**Product**
A small electric multirotor drone that carries medical samples between clinics and laboratories.

**Who needs it and why**
- Clinics without a courier on call. Samples wait for hours for a trip of a few minutes.
- Dealers train the crews, hold spares and do repairs.

**Load and flight**
- Payload 0.5 kg in a closed box, with places for six 2 ml cryovials, 12.5 mm across and 48 mm long.
- Hover at full payload on 330 W or less, for at least 10 minutes on 85% of the charge.
- Mass 1,950 g ready to fly, with battery and empty box.
- If one rotor stops, it must still come down under control.
- Shield the samples from rotor vibration. Wear in whatever does so mustn't drop the load.

**Size and handling**
- At most 850 mm across the turning propellers.
- Packs by hand into a 420 mm cube; propellers and carrying gear may travel beside it.
- Battery, box and propellers change without tools. A propeller must not fit the wrong motor.
- In flight, no landing gear beside or below the box: people on the ground must see its medical marking.

**Surroundings and interfaces**
- Dry weather, 0 to 40 °C.
- Battery of 15.2 V nominal, to suit the dealers' chargers.
- Works with our 2.4 GHz ground station, and keeps its link at any heading.

**Volume and cost**
- 3,000 a year.
- Dealer price about 2,900 dollars; factory cost at most 900.

**Shop and suppliers**
We have an assembly hall, an electronics line and a flight test bay. Suppliers cover machining, sheet metal, composites, castings, plastics, rubber, foam, springs, wire forms, coatings, cells and motors.

# The design

**What a loaded flight weighs**

The brief allows 1.95 kg empty. My estimate of the pieces and wiring comes to about 2.28 kg, so I size for that: with 0.5 kg of payload, 2.78 kg or 27.3 N. The other cases that matter are a stopped rotor, a landing on the legs, and an arm at full thrust.

**Six rotors, in case one stops**

Four rotors would hover more cheaply. Within 850 mm they could be 345 mm across, with about 12% less ideal power than the six I choose. But a quadcopter that loses a rotor can't hold itself level. With six, the rotor opposite the dead one idles or runs slowly in reverse, and four carry 27.3 / 4 = 6.8 N each. The load sits forward, so the worst takes an estimated 7.4 N, plus its share of any reverse pull.

The propellers are 248 mm across on a circle of about 260 mm radius. That leaves 11 mm between tips and spans 767 mm.

**Motor and current**

Hover asks 27.3 / 6 = 4.55 N a rotor. Over a 248 mm disc that is about 28 W of ideal power, or 170 W for six. With blade, motor and drive losses I expect 305 to 330 W.

The blade should give about 8.3 N at 8,000 rpm, for 0.118 N m. The bought outrunner is rated at 0.14 N m and runs direct, on two ball bearings. At 720 rpm/V it gives 0.0133 N m an amp, so its rating takes 11 A with the idling current. The controller holds the pack to 56 A, under a 60 A fuse. A gearbox would add mass and wear for torque that the motor already has.

**Arms that lean on their stop**

Six arms folded flat along the body's sides would cross each other: the hinges are only 92 mm apart and the motors stand about 170 mm beyond them. Stopped square to their spokes, they would still measure about 420 mm over the motors, with nothing to spare. So each arm folds down by 90 degrees. With propellers and carrying gear off and the legs lowered, the aircraft measures about 375 mm across and 375 mm high.

The hinge pin lies 10 mm under the tube's axis. Thrust then presses the socket's upper end against the bracket: 9 N, which is the blade's 8.3 N with some margin, at 169 mm is 1.5 N m, or about 72 N on a face some 21 mm above the pin. Unless its rotor runs in reverse, the catch only holds the arm's own weight. At the socket's mouth the 14 x 12 mm carbon tube sees 9 N x 137 mm / 124 mm3 = 10 MPa. A screw at each end sets the motor upright and backs up the glue.

**Legs that clear the view of the box**

Fixed legs would be lighter, but their struts and skids would stand between the box and people below. Mine swing 88 degrees, from 73 degrees below level to 15 above. Raised, every part of them lies above the box.

An N20 gearmotor turns an M3 screw, whose nut works a fork 9 mm from the pivot. A push of 45 N gives at least 0.4 N m; a leg of about 35 g, taken wholly at the skid, needs 0.035 x 9.81 x 0.198 = 0.07 N m. Limit switches end each stroke about 3 degrees before the hard stops, so the legs stand at 70 degrees. Loaded, each then puts 13.7 N x 68 mm = 0.93 N m on the pivot, about 59 N along the screw. That is standing; the shock of landing has yet to be worked out. The fine thread locks itself, and the screw's tip rests on a steel key.

**Hanging the samples**

The box hangs 60 mm ahead of the centre. Empty, it and its carrier balance the battery, whose middle is 35 mm behind; a full load moves the centre of mass about 11 mm forward. The box slides out sideways ahead of the lowered legs, and a friction swivel lets the medic turn it if it points toward a strut. Standing, the cradle has about 15 mm under it.

Four silicone dampers carry the load. A 4 mm acetal pin runs through each; its head and retainer are 12 mm across, over 9 mm holes, so a torn damper can't drop the box while the retainer grips. Two identical rails, with sprung tongues on the plates that slide over them, let the hanger and the box come off by hand.

**A body from moulds**

A milled carbon chassis would be lighter, but every board, leg drive and battery guide would need its own post or bracket. The cost aim decides for one moulding in 30% glass-filled nylon, with bosses, cable slots and battery bay in it. At 3,000 a year, and 18,000 for each arm piece, the moulds pay. They ask for draft, even walls, and openings that core or slides can reach.

The shells are PC-ABS, for toughness, with 1.5 mm walls. Box and lid are white ASA, which stands sunlight. Bare, they would say nothing of their load, so each of the four sides and the bottom carries a green cross of vinyl film, 48 mm across; the red one is protected by law. A good eye splits a sixtieth of a degree, so it can make out the 16 mm bars from up to 16 mm / tan(1/60 degree) = 55 m. Carbon is kept for plain tubes, bought to length. Hoops are bent from spring wire, post and runners sawn from aluminium tube.

Propellers go on by a quarter turn. One hand has longer lugs and the other wider ones, so neither hub fits the wrong motor.

**Current, signals and air**

The pack's 60 A leads are AWG8 and short. Phase wires are AWG20 and run inside the arms, with slack at the hinges. One main board carries six motor drives; the flight controller plugs in above it. Each drive is a full three-phase bridge, so its program can also run the motor slowly in reverse. Grilles in roof and belly cool them, which rules out rain.

Carbon and battery can shade one aerial, so there are three: one in a mast on the roof, one under each side motor.

**Building and mending it**

Each arm is bonded, wired and fitted with its motor on the bench, then pinned in its bracket on the chassis. Boards, lower shell, legs and top cover follow, each reached by a straight driver. The phase wires have plugs near the hinges, so a dealer can change an arm without soldering. The battery comes out at the rear behind one latch.

**Check against the brief**

- Payload 0.5 kg, six vials: places met; estimated top thrust is 6 x 8.3 / 27.3 = 1.8 times the weight, to be tested.
- Hover on 330 W: 305 to 330 W estimated, with no margin at the upper end; to be tested.
- Ten minutes: 15.2 V x 5.25 Ah x 0.85 / 330 W = 12.3 minutes; to be tested.
- Mass 1,950 g: missed, at about 2,280 g. Retracting legs, the damped cradle and a moulded chassis are what I traded for it. Question to the buyer, to be answered before release: may it weigh that much? If not, 330 g must come out first. The brief needs legs that clear the box and a cradle that damps, so those two can only be thinned; the chassis could be milled from carbon instead. What each would save, and whether that is enough, has still to be worked out; the model doesn't have this cut.
- Stopped rotor: to be tested. Height and attitude should hold if the worst rotor stays under the blade's 8.3 N; what the reverse pull adds to its 7.4 N must be worked out. With rotors that only run forward the heading wouldn't always hold, and it could land turning; so the motor drives are programmed to brake the rotor opposite the dead one and run it slowly in reverse. Before release they must have landed the aircraft so without turning. The arm's catch and the propeller's lock have to be tested for that rotor's downward pull and reversed torque.
- Vibration: to be tested. Torn damper: the 12 mm heads and retainers can't pass the 9 mm holes, but the retainers' grip on the smooth pins isn't shown and needs a pull test.
- Span 850 mm: met, 767 mm.
- 420 mm cube by hand: met, at most about 375 mm each way. The legs must be down and the payload off first.
- Changes without tools, and no wrong propeller: met. In the other hand's slot the lugs are 0.45 mm too long, or 0.35 mm a side too wide.
- Marking in view: met for the landing gear, which ends 54 mm above the box when raised; the cradle's own thin hoops and runners do stand beside the box and just below it. The crosses show on all four sides of the box and below.
- Dry weather, 0 to 40 °C: to be tested. Open grilles and unsealed leg drives keep it out of rain.
- 15.2 V: met as nominal voltage; plug and full-charge voltage have still to be matched to the dealers' chargers. Ground station: the radio shares its 2.4 GHz band, but the protocol must be settled with the buyer. Link at any heading: to be tested.
- Cost: not costed; pieces, moulds and assembly must be priced against the 900 dollars before release. The moulded chassis, repeated arm pieces, shared rail and plain bought tubes serve it.

design.py (build123d, millimetres) builds the pieces and their assembly, and ends with product, the parts list, where each made piece names the folder of its shop programs. Its other words: bodies: what moves as one, the first standing still; joins: how the copies of a body hold; joints: a tree, each at 0 in the pose drawn; stops: copies that meet at the end of a range; loops: pins that close a linkage; couples: gears, screws, belts and cables; followers: pushed along until they touch; springs: their two ends; order: each copy with the way it comes from, and how far; show: about six seconds of the product at work; limbs: a latch, tab or flap that bends as part of its piece; yearly: how many are made in a year; spec: the ratings, loads, sizes and flows of such a product; drives: what moves each axis; tools: tool points with their payload; balances: it walks, flies, swims or balances; harnesses: wires and cables with their ends, holds and runs, cut to length. Part 1 of 4:

FILE: design.py
"""Folding hexacopter with retracting legs, carrying a medical box in a rod cradle. The nose points to -y."""

import math
from functools import cache

from build123d import *


# Mouldings and their screws
DRAFT, SHUT_OFF = 0.7, 4  # on walls, and where the mould's halves shut on each other
WALL = 1.5
ROOT_R = 0.8  # in inside corners
PILOT, CLEAR, HEAD_ROOM, BOSS = 1.8, 2.5, 4.8, 4.6  # for 2.2 mm thread-forming screws
BIG_PILOT, BIG_CLEAR, BIG_HEAD_ROOM, BIG_BOSS = 2.3, 3.2, 6.0, 6.2  # for 2.9 mm ones
GLUE_GAP = 0.15  # on the diameter
SPRING_D, SPRING_WIRE, SPRING_FITTED, SPRING_FREE = 4.2, 0.4, 6.0, 8.2  # under the propellers' buttons and the battery's latch

# Body: its origin lies on the seam between the shells
SEAM_HEIGHT = 239
# height; nose corner x, y; waist x, y; side x; tail corner x, y
BROW_ROWS = [(0, 35, 118, 42, 70, 84, 33, 110), (13, 34, 115, 41, 68, 81, 31, 106)]
DOME_ROWS = [BROW_ROWS[1], (24, 31, 101, 38, 62, 72, 28, 97), (34, 26, 80, 32, 50, 56, 24, 84), (41, 18, 54, 22, 32, 35, 17, 66)]
HULL_ROWS = [BROW_ROWS[0], (-11, 33, 111, 40, 68, 80, 32, 109), (-23, 20, 96, 36, 58, 70, 22, 98)]
KEEL_ROWS = [(-9, 27, 108, 29, 108), (-41, 26, 106, 28, 107), (-46, 23, 102, 25, 104)]  # height; chin x, y; side x; tail y
SHROUD_TOP_ROWS = [(44, 24, 28, 13), (87, 17, 23, 10)]  # radius, half width, height, corner
SHROUD_LOW_ROWS = [(44, 24, -22, 10), (87, 17, -14, 8)]
SHROUD_END, SCOOP_HALF = SHROUD_TOP_ROWS[1][0], 16.2
CROWN, BELLY, KEEL = DOME_ROWS[-1][0], HULL_ROWS[-1][0], KEEL_ROWS[-1][0]
SIDE_SCREW_R, SIDE_SCREW_ANGLES = 64, (35, 145, 210, 330)  # the driver passes behind the legs' pivots
TAIL_SCREWS, TAIL_SEAT = [(-17, 94), (17, 94)], -2.6
CUP_D, CUP_BORE, CUP_CLEAR, CUP_HEAD_ROOM, SHELL_CLEAR = 7.6, 5.2, 3, 5.1, 2.8  # room for the cover's bosses and screws, whose spacing scatters by 0.5
NOSE_SCREW_X, NOSE_SCREW_Z, NOSE_TAB_Y, NOSE_TAB_T, NOSE_SEAT_Y = 26.5, -6, 109, 4.7, 110.8
EYE_X, EYE_Z, EYE_HOLE, EYE_RIM, EYE_D, EYE_LENGTH = 12, -27, 12.4, 15, 10, 7
PORT_Y, PORT_Z, PORT_SIZE = -88, -34, (6, 11)
VISOR = [(-20, -96, 4), (20, -96, 4), (24, -72, 6), (-24, -72, 6)]
VISOR_SEAT = VISOR[:3] + [(x, VISOR[-1][1] + y) for x, y in ((3, 0), (2, 0.6), (-2, 0.6), (-3, 0))] + VISOR[3:]  # with room for the vestige of the visor's gate
KEY_Y, KEY_D, KEY_TOP, KEY_HEAD, KEY_TRAVEL = -85, 9, 34, 8, 0.3  # the head's gated rim lies clear under the cover
MAST_Y, MAST_HEIGHT, MAST_FOOT, MAST_TIP, MAST_SPIGOT = -34, 77, 27, 17, 23.6
PANEL_Y, PANEL_TOP, GPS_Z, GPS_PITCH = 43, 44, 33, 31
PANEL = [(25, PANEL_Y - 27, 11), (23, PANEL_Y + 31, 11), (-23, PANEL_Y + 31, 11), (-25, PANEL_Y - 27, 11)]
VENTS, VENT_PITCH, VENT_SIZE = 6, 4.5, (12, 2)  # open grilles cool the drives: it flies in dry weather
VENT_FIELD, VENT_SINK = [(35.5, 8.5, 2), (52, 8.5, 2), (39.6, 38, 2), (25.4, 38, 1), (25.4, 32.5, 3)], 0.5

# Chassis and boards
DECK_LOW, DECK_TOP, DECK_FLAT, RIB, RIM_ANGLES = -5, -3.4, 68, 1.4, (30, 150, 210, 330)
SPOKE_END, SPOKE_HALF, TIE_R, LEAD_TIE_R = 80, 15, 75, 52
SPOKE_RIBS, SPOKE_RIB_T, RIB_TOP = (8.2, 13.4), 2.2, 2.6
BAY_HALF, BAY_LOW = 23.9, -27
BOARD_Z, BOARD_T, BOARD_FLAT, BOARD_CORNER = 5, 1.6, 58, 62
BOARD_SCREWS = [(x, y) for x in (-26, 26) for y in (-15, 15)]
HEADER_X, HEADER_ROWS, HEADER_PITCH, HEADER_SOCKET, HEADER_BASE = 16.51, 10, 2.54, 8.5, 2.5
HEADER_KEY = 14  # this pin is left out and its contact plugged, so that the controller fits one way only
CONTROLLER_SIZE, CONTROLLER_SCREWS, PILLAR_HOLE, PAD_SIZE, PAD_T = (40, 60), [(0, -26.5), (0, 26.5)], 5.6, 20, 12
CONTROLLER_Z = BOARD_Z + BOARD_T + HEADER_SOCKET + HEADER_BASE
NOSE_BOARD_Y, NOSE_BOARD_SIZE = -91.5, (46, 27)
NOSE_BOARD_SCREWS = [(-19, 9.5), (19, 9.5), (0, -9.5)]
SWITCH_SIZE, SWITCH_HIGH, SWITCH_STEM, SWITCH_REACH = 6, 3.6, 3.5, 13  # the standard 6 x 6 tactile switch
RECEIVER_Y, RECEIVER_SIZE, AERIAL_LENGTH, AERIAL_HOLE = 76, (22, 20, 4), 54, 4
PHASE_R, LAMP_PLUG, RETRACT_PLUG = 49.5, (51.5, 16), 53  # main board: for each arm, and on the 30 degree lines
BATTERY_PADS, GAUGE_PLUG, NOSE_PLUG, GPS_PLUG, RECEIVER_PLUG = (-2.6, -45), (0, -36), (7.5, -54.5), (1, 41), (-5, 54)
MAIN_PLUG, EYE_PLUGS, PORT_PLUG = (11.5, 6), [(17, 0), (-17, 0)], (3, -1.5)  # nose board
LAMP_PADS, PHASE_PITCH = (7, 0), 7.8
BATTERY_PITCH, BATTERY_PAD, BATTERY_HOLE = 9.4, 7.6, 4.4  # for AWG8 leads
BULLET_R, BULLET_Z, BULLET_SLOPE = 53, 21, 40

# Battery
PACK_HALF, PACK_FRONT, PACK_REAR, PACK_TOP, PACK_LOW, PACK_WALL, PACK_SIDE, PLUG_WALL = 23.5, -44, 114, -6.6, -44, 1.2, 1.4, 2
GRIP_END, GRIP_LIP, GRIP_LOW = 126, 4, -36
CELL_SIZE, CELL_FRONT, CELL_TAPE = (43, 135, 33), -36, 0.2  # 3 mm stay free under the lid, for the cells to swell by 9%
PLUG_SIZE, PLUG_Z, PLUG_FLANGE, PLUG_FLANGE_T = (20, 8), -11, 2.5, 1.5
SOCKET_SCREWS, SOCKET_BACK, POLE_X = [(-16, -52), (16, -52)], -57, 5
LATCH_FACE, LATCH_HALF, LATCH_TRAVEL, LATCH_SPRING_Y = 104, 9, 1.9, 108

# Arms: the socket's origin lies on the tube's axis, square above the hinge pin
ARMS, ARM_RISE, ARM_LENGTH, FOLD = 6, 15, 178, 90
LAMP_CIRCUITS = {2: "REAR", 3: "REAR", 5: "FRONT", 6: "FRONT"}
LAMP_ARMS, AERIAL_ARMS = tuple(LAMP_CIRCUITS), (1, 4)
HINGE_R, HINGE_Z, PIN_DROP, HINGE_PIN = 92, -8, 10, 3
PIN_HOLE = HINGE_PIN - 0.03  # a light press; the knurl under the pin's head holds it
TUBE_D, TUBE_WALL, TUBE_START, TUBE_LENGTH = 14, 1, 10, 148
# a screw under the socket and one under the pod enter holes drilled in line in the tube: they clock the motor, and back up the glue
TUBE_SCREW, TUBE_SCREW_LENGTH, SOCKET_SCREW_X, POD_SCREW_X = 2, 5, 21, -29
TUBE_SCREW_SEAT = TUBE_D / 2 - TUBE_WALL + TUBE_SCREW_LENGTH  # the tip ends flush with the bore, clear of the wires
# along the arm; half width; bottom, top; their corners
SOCKET_ROWS = [(-4.5, 12.7, -14.5, 16.4, 2, 6), (4, 12.4, -13.8, 15.8, 3.5, 6.6), (14, 11.5, -11.9, 14.3, 7.5, 8), (25, 10.3, -10.3, 11.9, 9, 9), (36, 9, -9, 9.2, 8.7, 8.7)]
SOCKET_ROOT, SOCKET_HOLLOW, HOLLOW_END, HOLLOW_TOP = SOCKET_ROWS[0][0], 10.1, 7, 7
CATCH_PIVOT, CATCH_PIN, CATCH_HALF, CATCH_END, CATCH_SWING = (4, 12), 2, 7.5, 27.6, 8
CHANNEL_FLOOR, LEDGE_TOP, LEDGE_BACK, CATCH_SPRING_X = 8.3, 10.8, -9, 15
CATCH_SPRING_D, CATCH_WIRE, CATCH_FITTED, CATCH_FREE = 5, 0.6, 6, 7.9  # 7 N fitted: the pad starts to move at 4 N, and opens at 6.5
CHEEK_IN, CHEEK_OUT, FOOT_BACK, FOOT_TOP = 7.2, 9.8, -29, RIB_TOP + 3.5
HEEL_BACK, HEEL_FRONT, HEEL_HALF, HEEL_REACH, LIP_RIB_Y, LIP_RIB_T = -4.9, -2, 6.9, 11, 3.5, 1.8  # the folded arm's stop, and the ribs behind the socket's lip
BRACKET_SCREWS = [(x, y) for x in (-26, -15.5) for y in (-12.4, 12.4)]  # from the hinge

# Pods: the origin lies where the tube's axis meets the motor's
MOTOR_TILT, POD_D, POD_TOP, POD_WAIST, POD_LOW, POD_BORE = 3, 37, 6, -3, -12, 30
NECK_ROWS = [(-37, 8.7, 8.7), (-29, 9, 8.65), (-21, 10.5, 8.5), (-14, 13.2, 8.1), (-8, 15.9, 7.4)]  # along the tube, half width, half height
NECK_CORE_ROWS = [(-39, 6.85, -14.5, -1.05), (-21, 6, -10.7, -1.25), (-19, 5.8, -9.8, -1.28), (-12, 5.6, -9.4, -1.4)]  # x, half width, bottom, top
NECK_DRILL, NECK_BORE, NECK_SHOULDER = 14, 14.26, TUBE_START + TUBE_LENGTH - ARM_LENGTH  # a 9/16 inch reamer leaves the glue gap
FLOOR_LOW, FLOOR_TOP, LAMP_Z, LAMP_T, LAMP_D = -0.5, 1.5, -9.5, 1.0, 29.2
CLIP_Z, CLIP_ROOM, CLIP_HALF, CLIP_TOP, LENS_R = -0.5, 0.25, 2.5, 3, 14.7  # the ledge in the pod, and the room past the barb
GATE_HALF, GATE_ROOM = 2.8, 0.9  # a groove in the pod's bore for the gate's vestige on lens or stub
LENS_ROWS = [(14.6, -12.2), (13.2, -14.8), (9.3, -17.2), (0, -18.5)]
LEFT_STUB_ROWS = [(14.6, -13), (11.8, -19), (11, -70), (10, -71)]
RIGHT_STUB_ROWS = [(14.6, -14), (11.5, -36), (8.4, -52), (6.6, -78), (5.6, -79)]
MOTOR_HOLES = [(8, 45), (9.5, 135), (8, 225), (9.5, 315)]  # radius, angle: the standard 16 x 19 M3 motor base
MOTOR_D, MOTOR_BASE, BELL_LOW, BELL_TOP, SHAFT, BEARING_Z = 32, 5, 7, 25, 4, (2.5, 15)
STATOR_D, STACK, END_TURNS, AIR_GAP, STATOR_SLOTS, MAGNETS, LEAD_AT = 27, 12, 1.5, 0.25, 12, 14, (-12.5, 0, -4.2)
STACK_Z = BELL_LOW + STACK / 2
RATED_TORQUE, PEAK_TORQUE, TOP_RPM = 0.14, 0.18, 8000
VOLTS, PHASE_AMPS, PACK_AMPS, FUSE_AMPS = 15.2, 11, 56, 60  # a motor's and the pack's current are those at rated torque

# Propellers: the origin lies on the bell's top
ADAPTER_D, ADAPTER_TOP, SPIGOT_D, LUG_LOW, LUG_TOP, ADAPTER_SCREW_R, ADAPTER_SEAT = 25, 7, 10, 10, 12, 9, 4.6
LUGS = {1: (2.0, 7.6), -1: (2.5, 7.0)}  # half width and reach for each hand, so that only its own propeller fits
BUTTON_D, BUTTON_TRAVEL, HUB_D, HUB_WAIST, HUB_TOP = 6.6, 1.9, 24, 10, 15
REGISTER_D, REGISTER_HIGH = ADAPTER_D - 2 * WALL, 1.4  # turned on the bell, true to its shaft; the adapter is a push fit on it
CONE_R, CONE_HIGH, CONE_SLOPE, RAMP, LUG_NIP = 11.2, 1, 0.5, 0.3, 0.03  # the lugs climb two ramps, and press the hub into the adapter's cone
SLOT_PLAY, WING_PLAY = 0.15, 0.05  # on each side of a lug and of a button's wing, in the hub's slot
# radius; leading and trailing edge from the blade's line; thickness; height of that line
BLADE_ROWS = [(9, 5.5, 5.5, 3.2, 10.4), (18, 6, 7, 3.0, 10.4), (29, 8, 13, 2.6, 10.2), (42, 9, 15.5, 2.3, 10.2),
              (60, 8.5, 13.5, 2.0, 10.6), (82, 6.5, 10.5, 1.7, 11.2), (104, 4, 7.5, 1.4, 11.8), (118, 1.5, 5.5, 1.2, 12.1), (124, -1, 4.2, 1.05, 12.2)]
PROP_PITCH, ROOT_SLOPE, STEEPEST, TRAILING_EDGE, CAMBER = 155, 0.02, 0.34, 0.6, 0.04  # the trailing edge is the least land that the mould fills
PROP_ANGLES = (122, 90, 106, 165, 172, 8)

# Legs: the origin lies on the pivot
LEG_X, LEG_Y, LEG_Z, LEG_RISE, LEG_SWING, LEG_LENGTH = 52, 18, -57, 15, 88, 198  # from stop to stop; the limit switches end each stroke about 3 degrees sooner
STRUT_D, STRUT_START, STRUT_LENGTH, SKID_D, SKID_LENGTH, TEE_SCREW_X, BLOCK_SCREW_X, STRUT_SEAT = 12, 12, 180, 8, 210, -16, 23, 10.2
CUSHION_D, CUSHION_LENGTH, CUSHION_DEPTH = 22, 46, 40
SCREW_X, LEAD_SCREW, LEAD, NUT_D, NUT_LENGTH, FORK_REACH = -9, 3, 0.5, 6, 16, 15.2
CASE_BACK, CASE_HALF, CASE_WIDE, CASE_ROOM, GEARBOX_Z, GEARMOTOR_LENGTH, SCREW_LENGTH = -20.4, 7.9, 9.4, 6.8, 16, 24, 34
LEG_PIN, LEG_PIN_LENGTH, THRUST_KEY, THRUST_KEY_LENGTH = 4, 25, 3, 12
CASE_SCREWS, CASE_SEAT, FLANGE_SCREW_Y, FLANGE_T = [(-15.6, -20.2), (2.4, 21), (-11, 50.2)], 6, 12.8, 3.6
LIMIT_X, LIMIT_T, LIMIT_HALF, LIMIT_ENDS, MOTOR_PADS_Z, FEED_PADS_Z = -16.7, 1, 5, (-16.5, 47), 41.5, 45  # the limit board
LIMIT_SIZE, LIMIT_PAST, PLUNGER_D, PLUNGER_TIP, PLUNGER_TRAVEL = (3, 6.5, 3.6), 1, 1.6, 5.8, 1.2  # a switch opens 0.5 in
FLANGE_TOP, CASE_TOP = BELLY - LEG_Z, DECK_TOP - LEG_Z
FORK_ANGLE = 180 + LEG_SWING / 2 - LEG_RISE
NUT_TRAVEL = -2 * SCREW_X * math.tan(math.radians(LEG_SWING / 2))
LIMIT_Z = NUT_TRAVEL / 2 + LIMIT_PAST
LIMIT_PRESSED = LIMIT_X + PLUNGER_TIP - PLUNGER_D / 2 - SCREW_X + math.sqrt(((NUT_D + PLUNGER_D) / 2) ** 2 - LIMIT_PAST ** 2)
THRUST_KEY_TOP = GEARBOX_Z - SCREW_LENGTH - 0.05

# Payload: the origin lies under the keel, on the post's axis
HANGER_Y, SWIVEL = -60, -12
RAIL_HALF, RAIL_STEM, RAIL_FLANGE, RAIL_STEP, RAIL_T, RAIL_STOP, RAIL_SCREW_X, RAIL_SEAT = 36, 11, 15, 2.6, 5, 27, 10, 2.4
SHOE_FACE, PLATE_T, BARB_X, TONGUE_ROOT, TONGUE_TIP, TONGUE_HALF, TONGUE_T = 5.2, 2, -32, -11, -56, 5, 2.8
RAIL_TAB, LIPS, LIP_GAP, LIP_LEAD = 58, 4, 4, (3, 1)
LIP_PITCH = (2 * RAIL_STOP + LIP_GAP) / LIPS
LIP_SPANS = [(k * LIP_PITCH - RAIL_STOP, (k + 1) * LIP_PITCH - LIP_GAP - RAIL_STOP) for k in range(LIPS)]
DAMPERS, DAMPER_D, DAMPER_LENGTH, DAMPER_NECK = [(x, y) for x in (-27, 27) for y in (-41, 41)], 17, 27, 9
DAMPER_END, SAFETY_PIN, SAFETY_HEAD, SAFETY_PLAY = DAMPER_LENGTH / 2 + PLATE_T + 4, 4, 12, 1.5
LOWER_PLATE_Z = -SHOE_FACE - PLATE_T - DAMPER_LENGTH
DRUM_D, DRUM_TOP, DRUM_LOW, THRUST_Z, SWIVEL_HUB_D, SWIVEL_HUB_LOW = 44, -15, -41, -39, 40, -59
POST_D, POST_WALL, SPIGOT_TOP = 18, 1, -65
BRAKE_D, BRAKE_WIRE, BRAKE_FITTED, BRAKE_FREE, WASHER_T = 6.6, 1.0, 7, 9.4, 0.8  # the spring that holds the swivel by friction
BOX_TOP, BOX_SIZE, BOX_CORNER, BOX_MOUTH, BOX_BACK, LID_FACE, GUARD, GUARD_T = -89, 88, 5, -38, 34, -44, 15, 1.3
SNAP_Y, SNAP_END, SNAP_HALF, SNAP_T, SNAP_LUG, SNAP_HIGH = -24, -20.5, 9.3, 1.6, 4, 1  # the lid's two snaps
FRAME_LOW = BOX_TOP + SHOE_FACE
FRAME_TOP, BOX_Z = FRAME_LOW + PLATE_T, BOX_TOP - 0.5 - BOX_SIZE / 2
POST_LENGTH = THRUST_Z - PLATE_T - FRAME_TOP
HOOP_D, HOOP_Y, HOOP_SHOULDER, HOOP_ANGLE, HOOP_BEND, HOOP_SHORT = 3, 49, 28, 66, 12, 5  # spring wire takes no tighter bend
FRAME_END = HOOP_Y + 4
HOOP_Z, RUNNER_Z = FRAME_TOP + HOOP_D / 2, -185  # the runners lie level, just under the box, which slides out over them
HOOP_LEG = (HOOP_Z - RUNNER_Z) / math.sin(math.radians(HOOP_ANGLE))
RUNNER_X = HOOP_SHOULDER + HOOP_LEG * math.cos(math.radians(HOOP_ANGLE))
RUNNER_D, RUNNER_WALL, RUNNER_PAST, KNOB_D = 6, 1, 17, 16
STAY_D, STAY_START, STAY_KNEE, STAY_REACH, STAY_ANGLE, STAY_DROP, STAY_TAIL, STAY_BEND = 2.5, 14, 24, 55, 28, 25, 15, 8
STAYS, BUFFER_LOW = [(2, -43.5), (-2, -50)], -138
VIAL_D, VIAL_LENGTH, VIAL_PITCH, LINER_FACE = 12.5, 48, 26, -29.5  # standard 2 ml cryovials
MARK_SIZE, MARK_T, MARK_GLUE, MARK_SHIFT = 48, 0.15, 0.05, 7  # the medical crosses, moved clear of the lid's snaps and the cradle's buffer


# Features that the pieces share

def polar(radius, angle):
    return radius * math.cos(math.radians(angle)), radius * math.sin(math.radians(angle))


def oblong(x0, x1, y0, y1, radius=0):
    """The corners of a rectangle."""
    return [(x0, y0, radius), (x1, y0, radius), (x1, y1, radius), (x0, y1, radius)]


def outline(corners, inset=0):
    """A closed wire through corners (x, y) or (x, y, radius), moved inward by inset."""
    points = [Vector(c[0], c[1]) for c in corners]
    if sum(a.cross(b).Z for a, b in zip(points, points[1:] + points[:1])) < 0:
        points, corners = points[::-1], corners[::-1]
    turns = []
    for k, point in enumerate(points):
        come, go = (point - points[k - 1]).normalized(), (points[(k + 1) % len(points)] - point).normalized()
        turn = math.atan2(come.cross(go).Z, come.dot(go))
        inward = Vector(-come.Y - go.Y, come.X + go.X).normalized()
        point += inward * inset / math.cos(turn / 2)
        if len(corners[k]) < 3 or not corners[k][2]:
            turns.append([point])
            continue
        way = math.copysign(1, turn)
        radius = max(corners[k][2] - way * inset, 0.2)
        run = radius * math.tan(abs(turn) / 2)
        turns.append([point - come * run, point + inward * way * radius * (1 / math.cos(turn / 2) - 1), point + go * run])
    edges = []
    for here, there in zip(turns, turns[1:] + turns[:1]):
        edges += [Edge.make_three_point_arc(*here)] if len(here) == 3 else []
        edges.append(Edge.make_line(here[-1], there[0]))
    return Wire(edges)


def lofted(sections, plane=Plane.XY, ruled=True):
    """A solid through (height, wire) sections above a plane."""
    return Solid.make_loft([wire.moved(plane.offset(height).location) for height, wire in sections], ruled)


def drafted(corners, start, end, plane=Plane.XY, draft=DRAFT):
    """An extrusion that narrows from start to end."""
    return lofted([(start, outline(corners)), (end, outline(corners, abs(end - start) * math.tan(math.radians(draft))))], plane)


def two_way(corners, half, plane=Plane.XZ):
    """An extrusion to both sides of its parting plane, with draft on each."""
    narrow = outline(corners, half * math.tan(math.radians(DRAFT)))
    return lofted([(-half, narrow), (0, outline(corners)), (half, narrow)], plane)


def prism(corners, start, end, plane=Plane.XY):
    return Solid.extrude(Face(outline(corners)).moved(plane.offset(start).location), plane.z_dir * (end - start))


def peg(d, start, end, at=(0, 0), plane=Plane.XY, draft=DRAFT):
    """A boss or a cored hole: d across at start, narrowing toward end."""
    base = Plane(plane.from_local_coords((*at, start)), x_dir=plane.x_dir, z_dir=plane.z_dir * (end - start))
    length = abs(end - start)
    return Solid.make_cone(d / 2, d / 2 - length * math.tan(math.radians(draft)), length, base) if draft else Solid.make_cylinder(d / 2, length, base)


def rod(d, start, end, at=(0, 0), plane=Plane.XY):
    return peg(d, start, end, at, plane, 0)


def lead_in(d, mouth, way, at=(0, 0), plane=Plane.XY, size=0.4):
    """The chamfer at the mouth of a bore that runs that way (1 or -1)."""
    return peg(d + 2 * size, mouth, mouth + way * (size + 0.2), at, plane, 45)


def rib(a, b, start, end, thick=RIB):
    side = (Vector(*b) - Vector(*a)).normalized().cross(Vector(0, 0, thick / 2))
    return drafted([tuple(Vector(*p) + side * s)[:2] for p, s in ((a, 1), (b, 1), (b, -1), (a, -1))], start, end, draft=0.55)


def turned(profile, plane=Plane.XY):
    """A profile (radius, height[, corner radius]) revolved about the plane's normal."""
    with BuildPart() as body:
        with BuildSketch(Plane.XZ):
            add(Face(outline(profile)))
        revolve(axis=Axis.Z)
    return body.part.moved(plane.location)


def flank(half, height, draft):
    """One side of a rib or boss, from inside the wall that it stands on, round its root, to its top."""
    sunk, radius = -0.02, min(ROOT_R, 0.9 * half)  # thin ribs take less, or the wall sinks behind them
    return [(half + radius + 0.1, -0.3), (half + radius + 0.1, sunk), (half, sunk, radius), (half - height * math.tan(math.radians(draft)), height)]


def rooted_rib(a, b, start, end, thick=RIB):
    """A rib with a radius along each side of its root."""
    run, up, side = Vector(*b) - Vector(*a), Vector(0, 0, end - start), flank(thick / 2, abs(end - start), 0.55)
    return prism(side + [(-x, *rest) for x, *rest in side[::-1]], 0, run.length, Plane((*a, start), x_dir=up.cross(run), z_dir=run))


def rooted_boss(d, start, end, at=(0, 0), draft=DRAFT):
    """A boss with a radius round its root."""
    height = abs(end - start)
    return turned([(0, -0.3), *flank(d / 2, height, draft), (0, height)], Plane((*at, start), x_dir=(1, 0, 0), z_dir=(0, 0, end - start)))


def ring(d, bore, height):
    with BuildPart() as body:
        Cylinder(d / 2, height, align=ON_BASE)
        Hole(bore / 2)
    return body.part


def tube(d, wall, length):
    with BuildPart() as body:
        with BuildSketch(Plane.YZ):
            Circle(d / 2)
            Circle(d / 2 - wall, mode=Mode.SUBTRACT)
        extrude(amount=length)
    return body.part


def bent_rod(d, points, radius):
    with BuildPart() as body:
        with BuildLine(Plane.XZ) as path:
            FilletPolyline(*points, radius=radius)
        with BuildSketch(Plane(path.line @ 0, z_dir=path.line % 0)):
            Circle(d / 2)
        sweep(path=path.line)
    return body.part


def round_the_body(feature):
    return [feature.rotate(Axis.Z, 360 / ARMS * k) for k in range(ARMS)]


CUT = Mode.SUBTRACT
ON_BASE = (Align.CENTER, Align.CENTER, Align.MIN)
SIDES = (1, -1)
SIDE_SCREWS = [polar(SIDE_SCREW_R, angle) for angle in SIDE_SCREW_ANGLES]
RETRACT_SCREWS = [(s * (LEG_X + SCREW_X), LEG_Y + t * FLANGE_SCREW_Y) for s in SIDES for t in SIDES]
DECK_TONGUES = [oblong(-22.5, 22.5, -105, 0, 3), oblong(-26, 26, 0, LATCH_FACE + 3.4, 3)]
DECK_WINDOWS = [oblong(-11, 11, -81, -63, 3), oblong(-19.5, 19.5, -98, -85.5, 2), oblong(-LATCH_HALF - 0.5, LATCH_HALF + 0.5, LATCH_FACE - 3.6, LATCH_FACE + 0.6),
                *([(0, s * 34, 2), (9, s * 50, 2), (-9, s * 50, 2)] for s in SIDES),
                *([(s * 53.5, 15.5, 1), (s * 62, 15.5, 1), (s * 62, 20, 1), (s * 58, 27, 1), (s * 53.5, 27, 1)] for s in SIDES),
                *([(s * 33, -19, 2), (s * 57, -16, 2), (s * 42.4, -41.4, 2)] for s in SIDES)]
BRACKET_SEATS = [(HINGE_R + x, y) for x, y in BRACKET_SCREWS]
GPS_SCREWS = [(s * GPS_PITCH / 2, PANEL_Y + t * GPS_PITCH / 2) for s in SIDES for t in SIDES]


# Body

def plan(row, inset):
    """The body's outline at one height."""
    _, nose_x, nose_y, waist_x, waist_y, side_x, tail_x, tail_y = row
    right = [(nose_x, -nose_y, 8), (waist_x, -waist_y, 25), (side_x, 0, 30), (waist_x, waist_y, 25), (tail_x, tail_y, 8)]
    return outline(right + [(-x, y, r) for x, y, r in right[::-1]], inset)


def skin(rows, wall, depth, ruled=True):
    """The body through these rows, or with wall the room in it; depth is where it closes."""
    drops = [wall * row[0] / depth for row in rows]
    return lofted([(row[0] - drop, plan(row, max(math.sqrt(wall ** 2 - drop ** 2), 0.3 * wall))) for row, drop in zip(rows, drops)], ruled=ruled)


def shroud_section(row, wall):
    _, half, height, corner = row
    half, height, corner = half - wall, height - math.copysign(wall, height), corner - wall
    return [(half, 0), (half - 1.5, height, corner), (1.5 - half, height, corner), (-half, 0)]


def shrouds(rows, wall):
    """The six hoods over the hinges; the room in them runs out past their ends."""
    return round_the_body(lofted([(row[0] + 0.3 * bool(wall), outline(shroud_section(row, wall))) for row in rows], Plane.YZ))


def scoops(wall, way):
    """Bays beside nose and tail in which the sockets swing."""
    bay = oblong(SHROUD_END - 0.6 - wall, 150, -SCOOP_HALF - wall, SCOOP_HALF + wall, 3 + wall)
    return round_the_body(drafted(bay, -way, 50 * way, draft=-2))


def scoop_creases(room):
    """The inside corners in which the scoops' walls meet a shell's skin."""
    def is_sharp(edge):
        one, other = (face.normal_at(edge @ 0.5) for face in room.faces() if any(edge.is_same(side) for side in face.edges()))
        return one.get_angle(other) > 30 and not edge.is_interior

    return room.edges().filter_by(lambda edge: 24 < abs(edge.center().X) < 40 and 73 < abs(edge.center().Y) < 99 and abs(edge.center().Z) > 1).filter_by(is_sharp)


def panel(wall):
    return lofted([(30 - wall, outline(PANEL, wall - 1)), (PANEL_TOP - 1 - wall, outline(PANEL, wall + 1)), (PANEL_TOP - wall, outline(PANEL, wall + 2.2))])


def panel_seam():
    outer, inner = (lofted([(PANEL_TOP, outline(PANEL, 4 - 0.6 * s)), (PANEL_TOP - 0.4, outline(PANEL, 4 - 0.3 * s))]) for s in SIDES)
    return outer - inner


@cache
def cover_form(wall=0):
    with BuildPart() as form:
        add([skin(BROW_ROWS, wall, CROWN), skin(DOME_ROWS, wall, CROWN, ruled=False)])
        add(scoops(wall, 1), mode=CUT)
        add(shrouds(SHROUD_TOP_ROWS, wall) + [panel(wall)])
    return form.part


def under_dome(corners, inset, wall):
    """What lies above the dome's face at that depth, within an outline."""
    column = lofted([(18, outline(corners, inset + 0.2)), (45, outline(corners, inset - 0.2))])
    return column - skin(DOME_ROWS, wall, CROWN, ruled=False)


@cache
def cover_room():
    with BuildPart() as room:
        add(cover_form(WALL))
        add(under_dome(VISOR, -WALL, 2 * WALL), mode=CUT)
        step = room.edges().filter_by_position(Axis.X, -26, 26).filter_by_position(Axis.Y, VISOR[0][1] - 3, VISOR[-1][1] + 3).filter_by_position(Axis.Z, 22, CROWN)
        fillet(step.filter_by(lambda edge: not edge.is_interior), ROOT_R)
        fillet(scoop_creases(room.part), ROOT_R)
    return room.part


def keel(wall):
    sections = []
    for (height, chin_x, chin_y, side_x, tail_y), lift in zip(KEEL_ROWS, (1, 0.4, 1)):
        right = [(chin_x, -chin_y, 5), (side_x, -76, 30), (side_x, tail_y, 3)]
        sections.append((height + lift * wall, outline(right + [(-x, y, r) for x, y, r in right[::-1]], wall * (0.5 if height == KEEL else 1))))
    form = lofted(sections)
    return form.fillet(wall, form.edges().group_by(Axis.Z)[0]) if wall else form


def keel_root(side):
    """The radius between the keel's side and the belly."""
    (high, _, _, wide, _), (low, _, _, narrow, _), _ = KEEL_ROWS
    x = wide - (wide - narrow) * (high - BELLY) / (high - low)
    corners = [(x - 0.5, -0.3), *flank(x - 0.02, 1, 2), (x - 0.5, 1)]
    return prism([(side * u, BELLY - v, *r) for u, v, *r in corners], -76, 72, Plane.XZ)


@cache
def hull_form(wall=0):
    with BuildPart() as form:
        add(skin(HULL_ROWS, wall, -BELLY))
        if wall:
            fillet(form.edges().group_by(Axis.Z)[0], wall)
        add(scoops(wall, -1), mode=CUT)
        add(shrouds(SHROUD_LOW_ROWS, wall))
        add(keel(wall))
    return form.part


def hull_room():
    room = hull_form(WALL)
    return room.fillet(ROOT_R, scoop_creases(room))


def on_keel(start, way):
    """The keel's face where a line meets it, with its normal pointing out."""
    point, normal = max((hit for face in keel(0).faces() for hit in face.find_intersection_points(Axis(start, way))), key=lambda hit: hit[0].dot(Vector(way)))
    return Plane(point, x_dir=Vector(0, 0, 1).cross(normal), z_dir=normal)


EYES = [on_keel((s * EYE_X, 0, EYE_Z), (0, -1, 0)) for s in SIDES]
PORT = on_keel((0, PORT_Y, PORT_Z), (1, 0, 0))
PORT_OUTLINE = oblong(-PORT_SIZE[0] / 2, PORT_SIZE[0] / 2, -PORT_SIZE[1] / 2, PORT_SIZE[1] / 2, 2.8)


def grille(x, y, slant, start, end):
    """Two rows of air slots, left and right."""
    long, wide = VENT_SIZE
    slots = [(x + slant * k, y + VENT_PITCH * k) for k in range(VENTS)]
    return [drafted(oblong(s * (u - long / 2), s * (u + long / 2), v - wide / 2, v + wide / 2, 0.8), start, end) for s in SIDES for u, v in slots]


def retract_windows(start, end, grow=0):
    play = 0.3 + grow
    inner, outer, wide = LEG_X + CASE_BACK - play, LEG_X - 1 + play, CASE_HALF + play
    return [drafted(oblong(s * inner, s * outer, LEG_Y - wide, LEG_Y + wide, 0.4 + grow), start, end) for s in SIDES]


def make_top_cover():
    with BuildPart() as inner:
        add([peg(BOSS - 0.3, DECK_TOP, CROWN, at, draft=-0.55) for at in SIDE_SCREWS])
        add([peg(BOSS - 0.3, TAIL_SEAT + 1.6, CROWN, at, draft=-0.55) for at in TAIL_SCREWS])
        add([drafted(oblong(s * NOSE_SCREW_X - 2.6, s * NOSE_SCREW_X + 2.6, -NOSE_TAB_Y + 0.05, NOSE_TAB_T - NOSE_TAB_Y, 0.5), -9, CROWN, draft=-0.55) for s in SIDES])
        add([rooted_boss(BOSS + 0.2, PANEL_TOP - WALL, GPS_Z, at) for at in GPS_SCREWS])
        add([rooted_rib((12.6, 0), (38, 0), CROWN - WALL, CROWN - 4.5, 1.2).rotate(Axis.Z, angle).moved(Pos(0, MAST_Y)) for angle in range(0, 360, 60)])  # these stiffen the mast's foot
        add(prism(oblong(-99, 99, -130, 130), 5, 60) - cover_form(WALL / 2), mode=CUT)
    holes = [peg(MAST_SPIGOT + GLUE_GAP, CROWN, CROWN - 6, (0, MAST_Y)), peg(KEY_D + 0.9, CROWN, 20, (0, KEY_Y))]
    holes += [peg(PILOT + 0.06, DECK_TOP, 9, at, draft=0.55) for at in SIDE_SCREWS + TAIL_SCREWS] + [rod(PILOT, GPS_Z, GPS_Z + 8, at) for at in GPS_SCREWS]
    holes += [rod(PILOT, NOSE_TAB_Y + 1, NOSE_TAB_Y - NOSE_TAB_T - 1, (s * NOSE_SCREW_X, NOSE_SCREW_Z), Plane.XZ) for s in SIDES]
    with BuildPart() as cover:
        add(cover_form())
        round_the_panel = cover.edges().filter_by_position(Axis.X, -26, 26).filter_by_position(Axis.Y, PANEL_Y - 33, PANEL_Y + 33).filter_by_position(Axis.Z, GPS_Z, CROWN + 0.1)
        fillet(round_the_panel.filter_by(Edge.is_interior), ROOT_R)
        add(cover_room(), mode=CUT)
        add(under_dome(VISOR_SEAT, 0, WALL), mode=CUT)
        add([inner.part, rooted_boss(MAST_SPIGOT + 3, CROWN - WALL, CROWN - 5, (0, MAST_Y))])
        add([panel_seam(), *(under_dome([(s * x, y, r) for x, y, r in VENT_FIELD], 0, VENT_SINK) for s in SIDES)], mode=CUT)
        add(holes + grille(42.3, 12, -1.9, CROWN + 1, 24), mode=CUT)
    return cover.part


def battery_mouth(grow=0, reach=125):
    half = PACK_HALF + 0.4 + grow
    return drafted(oblong(-half, half, PACK_LOW - 0.3 - grow, DECK_LOW + grow, 0.5), -100, -reach, Plane.XZ, draft=-DRAFT)


def nose_holes():
    """The seats of the nose screws, and the eyes' holes."""
    screws = [(s * NOSE_SCREW_X, NOSE_SCREW_Z) for s in SIDES]
    holes = [peg(HEAD_ROOM, NOSE_SEAT_Y, 122, at, Plane.XZ, -DRAFT) for at in screws] + [rod(CLEAR, NOSE_TAB_Y - 0.02, NOSE_SEAT_Y, at, Plane.XZ) for at in screws]
    return holes + [rod(EYE_HOLE, 100, 122, (s * EYE_X, EYE_Z), Plane.XZ) - keel(WALL) for s in SIDES]


def port_hole():
    return prism([(PORT_Y + u, PORT_Z + v, r) for u, v, r in oblong(-3.1, 3.1, -5.6, 5.6, 2.9)], 20, 35, Plane.YZ)


def make_lower_shell():
    with BuildPart() as inner:
        add([peg(HEAD_ROOM + 2.6, DECK_LOW, BELLY, at, draft=-DRAFT) for at in SIDE_SCREWS])
        add([drafted(oblong(s * (NOSE_SCREW_X - 3.6), s * (NOSE_SCREW_X + 9), -122, -NOSE_TAB_Y - 0.05), -2, -14, draft=-0.55) for s in SIDES])
        for y in (HANGER_Y - RAIL_SCREW_X, HANGER_Y + RAIL_SCREW_X):  # the rail's bosses, on ribs that hang the payload from the keel's sides
            add([rooted_boss(BIG_BOSS + 0.2, KEEL + WALL, KEEL + 11, (0, y)), rooted_rib((-30, y), (30, y), KEEL + WALL, KEEL + 10.5, WALL)])
        add([drafted(oblong(s * 10.3, s * 11.7, PACK_FRONT, 101), PACK_LOW - 0.05, KEEL + 1, draft=-60) for s in SIDES])  # the battery's runners
        add(hull_form(WALL / 2), mode=Mode.INTERSECT)
    holes = [peg(HEAD_ROOM, DECK_LOW - WALL, BELLY - 1, at, draft=-DRAFT) for at in SIDE_SCREWS] + [rod(SHELL_CLEAR, DECK_LOW, DECK_LOW - 2, at) for at in SIDE_SCREWS]
    holes += [rod(BIG_PILOT, KEEL, KEEL + 8, (0, HANGER_Y + s * RAIL_SCREW_X)) for s in SIDES]
    holes += [rod(6, KEEL - 1, KEEL + 3, at) for at in TAIL_SCREWS]  # ways for the driver, which also drain the keel
    with BuildPart() as shell:
        add(hull_form())
        add(hull_room(), mode=CUT)
        add([inner.part, *(keel_root(s) for s in SIDES)])
        add(holes + nose_holes() + [port_hole(), battery_mouth()] + retract_windows(BELLY - 1, BELLY + 3) + grille(42, -30, 1.9, BELLY - 1, BELLY + 3), mode=CUT)
    return shell.part


def make_visor():
    with BuildPart() as visor:
        add(under_dome(VISOR, 0.15, WALL - 0.06))
        add(skin(DOME_ROWS, 0, CROWN, ruled=False), mode=Mode.INTERSECT)
        add(peg(KEY_D + 0.7, CROWN, 20, (0, KEY_Y)), mode=CUT)
    return visor.part


def make_mast():
    foot, tip, spigot = MAST_FOOT / 2, MAST_TIP / 2, MAST_SPIGOT / 2
    with BuildPart() as mast:
        add(turned([(0, -5), (spigot - 0.5, -5), (spigot - 0.06, -4.5), (spigot, 0), (foot, 0), (foot - 1.1, 21), (foot - 1.5, 22), (tip, MAST_HEIGHT, 2.5), (0, MAST_HEIGHT)]))
        add(turned([(0, -5), (spigot - 1.3, -5), (spigot - 1.65, 21), (tip - WALL, MAST_HEIGHT - WALL), (0, MAST_HEIGHT - WALL)]), mode=CUT)
    return mast.part


def make_power_key():
    """Its origin lies on the nose board's top."""
    top, low = KEY_TOP - BOARD_Z - BOARD_T, SWITCH_REACH - 6
    with BuildPart() as key:
        add(turned([(0, low), (3, low), (3.2, top - KEY_HEAD), (KEY_D / 2, top - KEY_HEAD), (KEY_D / 2 - 0.08, top, 0.8), (0, top)]))
        add([rod(SWITCH_STEM + GLUE_GAP, low, SWITCH_REACH), lead_in(SWITCH_STEM, low, 1, size=0.3), peg(2.4, SWITCH_REACH, top - 2)], mode=CUT)
    return key.part


def make_eye_sleeve():
    body, bore = EYE_HOLE / 2 + 0.1, EYE_D / 2 - 0.1
    with BuildPart() as sleeve:
        add(turned([(bore, -EYE_LENGTH), (body - 0.5, -EYE_LENGTH), (body, 1 - EYE_LENGTH), (body, 0), (EYE_RIM / 2, 0), (EYE_RIM / 2, 1.2, 0.6), (bore + 0.6, 1.2), (bore, 0.4)]))
    return sleeve.part


def boss_coring():
    return [peg(3.2, RIB_TOP, BELLY + 13, at) for at in RETRACT_SCREWS]


def deck_pockets():
    """In the underside: for the tops of the retracts, for the heads of the tail screws, and in the controller's pillars."""
    return retract_windows(DECK_LOW, DECK_TOP + 0.3) + [rod(CUP_HEAD_ROOM, DECK_LOW, TAIL_SEAT, at) for at in TAIL_SCREWS] + [peg(2.6, DECK_LOW, CONTROLLER_Z - 9, at) for at in CONTROLLER_SCREWS]


def spoke():
    """Four ribs that carry one arm's thrust; they meet the next arm's, and two cross ribs tie the meeting points."""
    inner = SPOKE_RIBS[0]
    with BuildPart() as ribs:
        for y in SPOKE_RIBS:
            x = y / math.tan(math.pi / ARMS)
            add([rooted_rib((x, s * y), (SPOKE_END - 2.6, s * y), DECK_TOP, RIB_TOP, SPOKE_RIB_T) for s in SIDES])
            add([rooted_rib((x, -y), (x, y), DECK_TOP, RIB_TOP, SPOKE_RIB_T), peg(3, DECK_TOP, RIB_TOP, (x, y))])
        add([drafted(oblong(x - 2.3, x + 2.3, math.copysign(inner, y), y + math.copysign(2.3, y)), DECK_TOP, RIB_TOP) for x, y in BRACKET_SEATS])
    return ribs.part


def cover_cups():
    """A round cup at the front left and a slotted one across from it locate the cover; the other four leave its bosses free."""
    *rear, left, (x, y) = SIDE_SCREWS
    slot = drafted(oblong(x - CUP_BORE / 2, x + CUP_BORE / 2, y - BOSS / 2, y + BOSS / 2, 2.1), 0, DECK_TOP)
    return [peg(BOSS, 0, DECK_TOP, left), slot, *(peg(CUP_BORE, 0, DECK_TOP, at) for at in rear), *(peg(CUP_BORE, 0, TAIL_SEAT + 1.6, at) for at in TAIL_SCREWS)]


def make_chassis():
    board_bosses = BOARD_SCREWS + [(x, NOSE_BOARD_Y + y) for x, y in NOSE_BOARD_SCREWS]
    rim = rooted_rib((DECK_FLAT - 1.2, -23), (DECK_FLAT - 1.2, 23), DECK_TOP, 0)
    above = [*round_the_body(spoke()), *(rim.rotate(Axis.Z, a) for a in RIM_ANGLES), *retract_windows(DECK_TOP, DECK_TOP + 1.8, WALL)]
    above += [rooted_rib((s * x, a), (s * x, b), DECK_TOP, 0) for s in SIDES for x, a, b in ((21.4, -102, -64), (24.6, 69.4, 104))]
    above += [rooted_boss(BOSS, DECK_TOP, BOARD_Z, at) for at in board_bosses] + [rooted_boss(BIG_BOSS + 0.6, DECK_TOP, RIB_TOP, at) for at in SOCKET_SCREWS + RETRACT_SCREWS]
    above += [peg(CUP_D, DECK_TOP, 0, at) for at in SIDE_SCREWS + TAIL_SCREWS]
    above += [peg(BOSS, CONTROLLER_Z, DECK_TOP, at, draft=-0.55) for at in CONTROLLER_SCREWS]  # pillars, through the main board to the flight controller
    below = [rooted_rib((s * (BAY_HALF + 0.9), PACK_FRONT), (s * (BAY_HALF + 0.9), 100), DECK_LOW, BAY_LOW, 1.8) for s in SIDES]  # the battery's bay
    for x, y in RETRACT_SCREWS:
        below += [rooted_boss(BIG_BOSS, DECK_LOW, BELLY + WALL, (x, y)), rooted_rib((math.copysign(BAY_HALF + 0.9, x), y), (x, y), DECK_LOW, BELLY + 5, 1.6)]
    holes = [hole for at in BRACKET_SEATS for hole in round_the_body(rod(PILOT, DECK_LOW, RIB_TOP, at))] + [rod(PILOT, DECK_LOW, BOARD_Z, at) for at in SOCKET_SCREWS]
    holes += [rod(PILOT, DECK_TOP, BOARD_Z, at) for at in board_bosses] + [peg(BIG_PILOT + 0.08, BELLY, BELLY + 11.5, at, draft=0.55) for at in RETRACT_SCREWS]
    holes += [rod(CUP_CLEAR, DECK_LOW, 0, at) for at in SIDE_SCREWS + TAIL_SCREWS] + [rod(PILOT, CONTROLLER_Z, CONTROLLER_Z - 7, at) for at in CONTROLLER_SCREWS]
    with BuildPart() as chassis:
        with BuildSketch(Plane.XY.offset(DECK_LOW)) as deck:
            RegularPolygon(DECK_FLAT, ARMS, major_radius=False)
            with PolarLocations(SPOKE_END - 15, ARMS):
                RectangleRounded(30, 2 * SPOKE_HALF, 1)
            add([Face(outline(tongue)) for tongue in DECK_TONGUES])
            Circle(11.5, mode=CUT)
            for radius, count, apart in ((TIE_R, ARMS, 6), (LEAD_TIE_R, len(AERIAL_ARMS), 4)):
                with PolarLocations(radius, count), GridLocations(0, apart, 1, 2):
                    RectangleRounded(3.4, 1.6, 0.5, mode=CUT)  # for cable ties
            add([Face(outline(window)) for window in DECK_WINDOWS], mode=CUT)
        extrude(amount=DECK_TOP - DECK_LOW)
        add(above + below)
        extrude(deck.sketch, amount=-BAY_LOW, both=True, mode=Mode.INTERSECT)  # the roots end at the deck's edge
        add(holes + cover_cups() + boss_coring() + deck_pockets(), mode=CUT)
    return chassis.part


# Battery

def battery_notches():
    """For the plug, and for the latch's tab."""
    return [drafted(oblong(-10.7, 10.7, PACK_FRONT - 2, PACK_FRONT + 3), PACK_TOP, PLUG_Z - 4.1, draft=SHUT_OFF),
            drafted(oblong(-5.6, 5.6, PACK_REAR - 3, PACK_REAR + 2), PACK_TOP, PACK_TOP - 4.8, draft=SHUT_OFF)]


def battery_grips():
    """Two cheeks beside the latch's tab, with lips behind which finger and thumb draw the pack."""
    outer = PACK_HALF - 0.3
    inner, lip = outer - 1.9, GRIP_END - 2
    corners = [(inner, PACK_REAR - 3.5), (outer, PACK_REAR - 3.5), (outer, lip, 1.5), (outer + GRIP_LIP, lip), (outer + GRIP_LIP, GRIP_END - 0.6), (outer + GRIP_LIP - 0.6, GRIP_END), (inner, GRIP_END, 2.5)]
    return [drafted([(s * x, y, *r) for x, y, *r in corners], PACK_TOP, GRIP_LOW, draft=0.55) for s in SIDES]

def make_battery_case():
    floor, inside = PACK_LOW + PACK_WALL, PACK_HALF - PACK_SIDE
    with BuildPart() as case:
        add(drafted(oblong(-PACK_HALF, PACK_HALF, PACK_FRONT, PACK_REAR, 3), PACK_TOP, PACK_LOW))
        chamfer(case.edges().group_by(Axis.Z)[0], 0.6)
        add(battery_grips())
        add(drafted(oblong(-inside, inside, PACK_FRONT + PLUG_WALL, PACK_REAR - PACK_SIDE, 1.6), PACK_TOP, floor), mode=CUT)
        add(rib((-inside - 0.4, LATCH_FACE - 3.5), (inside + 0.4, LATCH_FACE - 3.5), floor, PACK_TOP - 2, 1.9))
        corners = case.edges().filter_by_position(Axis.X, -inside, inside).filter_by_position(Axis.Z, floor - 0.1, PACK_TOP - 3)
        fillet(corners.group_by(Axis.Z)[0] + corners.filter_by_position(Axis.Y, LATCH_FACE - 5, LATCH_FACE).group_by(Axis.Z)[-1], ROOT_R)  # round the floor, and up the bulkhead
        add([rib((s * 7.5, LATCH_FACE + 0.05), (s * 7.5, PACK_REAR - 0.8), floor, PACK_TOP - 16, 1.6) for s in SIDES])
        on_rear_wall = case.edges().filter_by_position(Axis.Y, PACK_REAR - 2, PACK_REAR)
        fillet(on_rear_wall.filter_by(lambda edge: 15 < edge.bounding_box().size.Z < 30), ROOT_R)  # the roots of the grips and of the latch's guides
        add(peg(2.9, floor, floor + 3.5, (0, LATCH_SPRING_Y)))
        add(battery_notches(), mode=CUT)
    return case.part


def make_battery_lid():
    x = PACK_HALF - PACK_SIDE - 0.65
    with BuildPart() as lid:
        add(drafted(oblong(-PACK_HALF, PACK_HALF, PACK_FRONT, PACK_REAR, 3), PACK_TOP, PACK_TOP + PACK_WALL, draft=3))
        for a, b in ((PACK_FRONT + 4, CELL_FRONT - 1), (LATCH_FACE - 2, PACK_REAR - 3.2)):  # these locate the lid, ahead of the cells and behind them
            add([rib((s * x, a), (s * x, b), PACK_TOP, PACK_TOP - 1.2, 1.1) for s in SIDES])
        add(prism(oblong(-LATCH_HALF - 0.25, LATCH_HALF + 0.25, LATCH_FACE - 2.8, LATCH_FACE + 0.2), PACK_TOP, DECK_LOW), mode=CUT)
    return lid.part


def make_battery_latch():
    """A sprung bolt that stands up into the deck; the thumb presses its tab down."""
    floor, face = PACK_LOW + PACK_WALL, LATCH_FACE
    low, shelf = floor + LATCH_TRAVEL, floor + SPRING_FITTED
    with BuildPart() as latch:
        add(two_way([(face - 2.35, low, ROOT_R), (face - 0.15, low), (face, PACK_TOP - 3), (face, DECK_TOP - 0.1), (face - 0.8, DECK_TOP - 0.1), (face - 2.6, DECK_LOW - 0.2)], LATCH_HALF, Plane.YZ))
        add(two_way(oblong(face - 1, face + 7, shelf, shelf + 2), 5, Plane.YZ))
        add(two_way([(face - 1, PACK_TOP - 2.4), (PACK_REAR + 6, PACK_TOP - 2.4, 1), (PACK_REAR + 6, PACK_TOP, 1), (face - 1, PACK_TOP)], 5, Plane.YZ))
    return latch.part


def make_cell_pack():
    """Four pouches on their tape, and the management board that carries the plug."""
    wide, long, high = CELL_SIZE
    floor, front = PACK_LOW + PACK_WALL + CELL_TAPE, CELL_FRONT
    with BuildPart() as pack:
        for k in range(4):
            add(prism(oblong(-wide / 2, wide / 2, floor + k * high / 4, floor + (k + 1) * high / 4, 0.6), -front, -front - long, Plane.XZ))
        add(prism(oblong(-19, 19, front + 3, front + long - 3), floor - CELL_TAPE, floor))
        add(prism(oblong(-19, 19, floor + 2, floor + high), -front, -PACK_FRONT - PLUG_WALL - 0.15 - PLUG_FLANGE_T, Plane.XZ))
    return pack.part


def plug_outline(grow=0):
    """Its two lower corners are cut off, which polarises it."""
    half, low, top = PLUG_SIZE[0] / 2 + grow, PLUG_Z - PLUG_SIZE[1] / 2 - grow, PLUG_Z + PLUG_SIZE[1] / 2 + min(grow, 0.25)
    return [(-half, top, 0.6), (-half, low + 2), (2 - half, low), (half - 2, low), (half, low + 2), (half, top, 0.6)]


def make_battery_plug():
    """A flange on each side of the case's wall takes the push and the pull; the lid shuts it in."""
    with BuildPart() as blades:
        add(prism(plug_outline(), -PACK_FRONT - PLUG_WALL - 1, 8 - PACK_FRONT, Plane.XZ))
        chamfer(blades.edges().group_by(Axis.Y)[0], 0.5)
        for face, way in ((PACK_FRONT, -1), (PACK_FRONT + PLUG_WALL + 0.15, 1)):
            add(prism(plug_outline(PLUG_FLANGE), -face, -face - way * PLUG_FLANGE_T, Plane.XZ))
    return blades.part


def make_battery_socket():
    with BuildPart() as socket:
        add(prism(oblong(-12, 12, SOCKET_BACK, PACK_FRONT, 1), DECK_LOW, DECK_LOW - 12))
        add(prism(oblong(-19.5, 19.5, -56, -48, 3), DECK_LOW, DECK_LOW - 2))
        add(prism(oblong(-14.5, 14.5, PACK_FRONT - 3.5, PACK_FRONT, 1), DECK_LOW, DECK_LOW - 14.5))
        add([prism(plug_outline(0.2), -PACK_FRONT, 8.5 - PACK_FRONT, Plane.XZ), prism(oblong(-12.9, 12.9, PLUG_Z - 6.9, PLUG_Z + 4.6), -PACK_FRONT, PLUG_FLANGE_T + 0.3 - PACK_FRONT, Plane.XZ)], mode=CUT)
        add([rod(CLEAR, DECK_LOW, DECK_LOW - 2, at) for at in SOCKET_SCREWS], mode=CUT)
    return socket.part


# Boards and bought electrics

def bare_board(corners, holes, other_holes=(), thick=BOARD_T):
    with BuildPart() as board:
        with BuildSketch():
            add(Face(outline(corners)))
            for at, d in [*((at, 2.7) for at in holes), *other_holes]:
                with Locations(at):
                    Circle(d / 2, mode=CUT)
        extrude(amount=thick)
    return board.part


BOARD_TIP = (BOARD_FLAT - BOARD_CORNER * math.cos(math.radians(30))) * 2
MAIN_OUTLINE = [tuple(Vector(BOARD_CORNER, s * BOARD_TIP).rotate(Axis.Z, 360 / ARMS * k))[:2] for k in range(ARMS) for s in (-1, 1)]
CONTROLLER_OUTLINE = oblong(-CONTROLLER_SIZE[0] / 2, CONTROLLER_SIZE[0] / 2, -CONTROLLER_SIZE[1] / 2, CONTROLLER_SIZE[1] / 2, 2)
NOSE_OUTLINE = oblong(-NOSE_BOARD_SIZE[0] / 2, NOSE_BOARD_SIZE[0] / 2, -NOSE_BOARD_SIZE[1] / 2, NOSE_BOARD_SIZE[1] / 2, 2)
HEADER_PINS = [((pin % 2 - 0.5) * HEADER_PITCH, ((HEADER_ROWS - 1) / 2 - (pin - 1) // 2) * HEADER_PITCH) for pin in range(1, 2 * HEADER_ROWS + 1) if pin != HEADER_KEY]
PILLAR_HOLES = [(at, PILLAR_HOLE) for at in CONTROLLER_SCREWS]


def make_main_board():
    phases = [(Vector(PHASE_R, y).rotate(Axis.Z, 360 / ARMS * k), 2.4) for k in range(ARMS) for y in (-PHASE_PITCH, 0, PHASE_PITCH)]
    return bare_board(MAIN_OUTLINE, BOARD_SCREWS, PILLAR_HOLES + phases + [(Vector(BATTERY_PADS) + (s * BATTERY_PITCH / 2, 0), BATTERY_HOLE) for s in SIDES])


def make_flight_controller():
    return bare_board(CONTROLLER_OUTLINE, CONTROLLER_SCREWS)


def make_nose_board():
    return bare_board(NOSE_OUTLINE, NOSE_BOARD_SCREWS)


def make_limit_board():
    return bare_board(oblong(-LIMIT_HALF, LIMIT_HALF, *LIMIT_ENDS, 1), [], thick=LIMIT_T)


def make_lamp_board():
    with BuildPart() as board:
        with BuildSketch():
            Circle(LAMP_D / 2)
            with Locations((0, LAMP_D / 2), (0, -LAMP_D / 2)):
                RectangleRounded(2 * CLIP_HALF + 0.4, 4.4, 0.6, mode=CUT)
        extrude(amount=LAMP_T)
    return board.part


def make_aerial_plate():
    """It carries a side aerial, in the place of a lamp board."""
    with BuildPart() as plate:
        add(make_lamp_board())
        Hole(AERIAL_HOLE / 2)
    return plate.part


def make_barometer_pad():
    with BuildPart() as pad:
        with BuildSketch():
            RectangleRounded(PAD_SIZE, PAD_SIZE, 1.5)
        extrude(amount=PAD_T)
    return pad.part


def make_header_socket():
    with BuildPart() as socket:
        Box(2 * HEADER_PITCH, HEADER_ROWS * HEADER_PITCH, HEADER_SOCKET, align=ON_BASE)
        with Locations((0, 0, 2)), Locations(*HEADER_PINS):
            Box(0.61, 0.61, HEADER_SOCKET, align=ON_BASE, mode=CUT)  # the contacts, sprung closer than the pins
    return socket.part


def make_header_plug():
    with BuildPart() as plug:
        Box(2 * HEADER_PITCH, HEADER_ROWS * HEADER_PITCH, HEADER_BASE, align=ON_BASE)
        with Locations((0, 0, -6)), Locations(*HEADER_PINS):
            Box(0.64, 0.64, 6, align=ON_BASE)
    return plug.part


def make_switch_body():
    with BuildPart() as switch:
        Box(SWITCH_SIZE, SWITCH_SIZE, SWITCH_HIGH, align=ON_BASE)
        add(prism(oblong(-2.3, 2.3, -2.3, 2.3), 1.5 - KEY_TRAVEL, SWITCH_HIGH - 0.8), mode=CUT)
        add(rod(SWITCH_STEM + 0.2, 1.5, SWITCH_HIGH), mode=CUT)
    return switch.part


def make_switch_stem():
    with BuildPart() as stem:
        add([prism(oblong(-2.25, 2.25, -2.25, 2.25), 1.5, SWITCH_HIGH - 0.8), rod(SWITCH_STEM, 1.5, SWITCH_REACH)])
    return stem.part


def make_limit_switch():
    with BuildPart() as switch:
        Box(*LIMIT_SIZE, align=ON_BASE)
        add([prism(oblong(-1.1, 1.1, -1.5, 1.5), 1.6 - PLUNGER_TRAVEL, 2.4), rod(PLUNGER_D + 0.1, 1.6, PLUNGER_TIP)], mode=CUT)
    return switch.part


def make_limit_plunger():
    with BuildPart() as plunger:
        add([prism(oblong(-1.05, 1.05, -1.45, 1.45), 1.6, 2.4), rod(PLUNGER_D, 1.6, PLUNGER_TIP - PLUNGER_D / 2)])
        with Locations((0, 0, PLUNGER_TIP - PLUNGER_D / 2)):
            Sphere(PLUNGER_D / 2)
    return plunger.part


def make_transducer():
    with BuildPart() as can:
        add(rod(EYE_D, -EYE_LENGTH - 0.5, -0.5))
        add(rod(EYE_D - 1.6, -1.2, 0), mode=CUT)
    return can.part


def make_service_port():
    with BuildPart() as port:
        add([prism(PORT_OUTLINE, -8, 0, Plane.XY), lofted([(0, outline(PORT_OUTLINE, -0.7)), (0.6, outline(PORT_OUTLINE, -0.4))])])
        add(prism(oblong(-0.95, 0.95, -3.45, 3.45, 0.5), -4.5, 1), mode=CUT)  # micro USB B
    return port.part


def make_satellite_module():
    with BuildPart() as module:
        add([prism(oblong(-19, 19, -19, 19, 3), -1.2, 0), prism(oblong(-12.5, 12.5, -12.5, 12.5, 2), 0, 4), prism(oblong(-9, 9, -9, 9), -3.7, -1.2)])
        with GridLocations(GPS_PITCH, GPS_PITCH, 2, 2):
            Hole(CLEAR / 2)
    return module.part


def make_receiver():
    with BuildPart() as receiver:
        Box(*RECEIVER_SIZE, align=ON_BASE)
        fillet(receiver.edges().filter_by(Axis.Z), 1)
    return receiver.part


def make_mast_aerial():
    with BuildPart() as aerial:
        add(turned([(0, 0), (6.5, 0), (6.5, -45), (2, -48), (2, -AERIAL_LENGTH), (0, -AERIAL_LENGTH)]))
    return aerial.part


def make_side_aerial():
    with BuildPart() as aerial:
        add([rod(AERIAL_HOLE - 0.2, 0, -AERIAL_LENGTH / 2), rod(1.6, 0, -AERIAL_LENGTH), rod(9, -LAMP_T, -LAMP_T - 1)])
    return aerial.part


# Arms

HINGE_PIN_AT = (0, -PIN_DROP)
NECK = Plane.YZ.rotated((0, MOTOR_TILT - ARM_RISE, 0))  # square to the tube, in the pod's frame
SOCKET_SCREW = Plane((SOCKET_SCREW_X, 0, -TUBE_SCREW_SEAT), x_dir=(0, 1, 0), z_dir=(0, 0, -1))
POD_SCREW = Plane(NECK.from_local_coords((0, -TUBE_SCREW_SEAT, POD_SCREW_X)), x_dir=(0, 1, 0), z_dir=-NECK.y_dir)
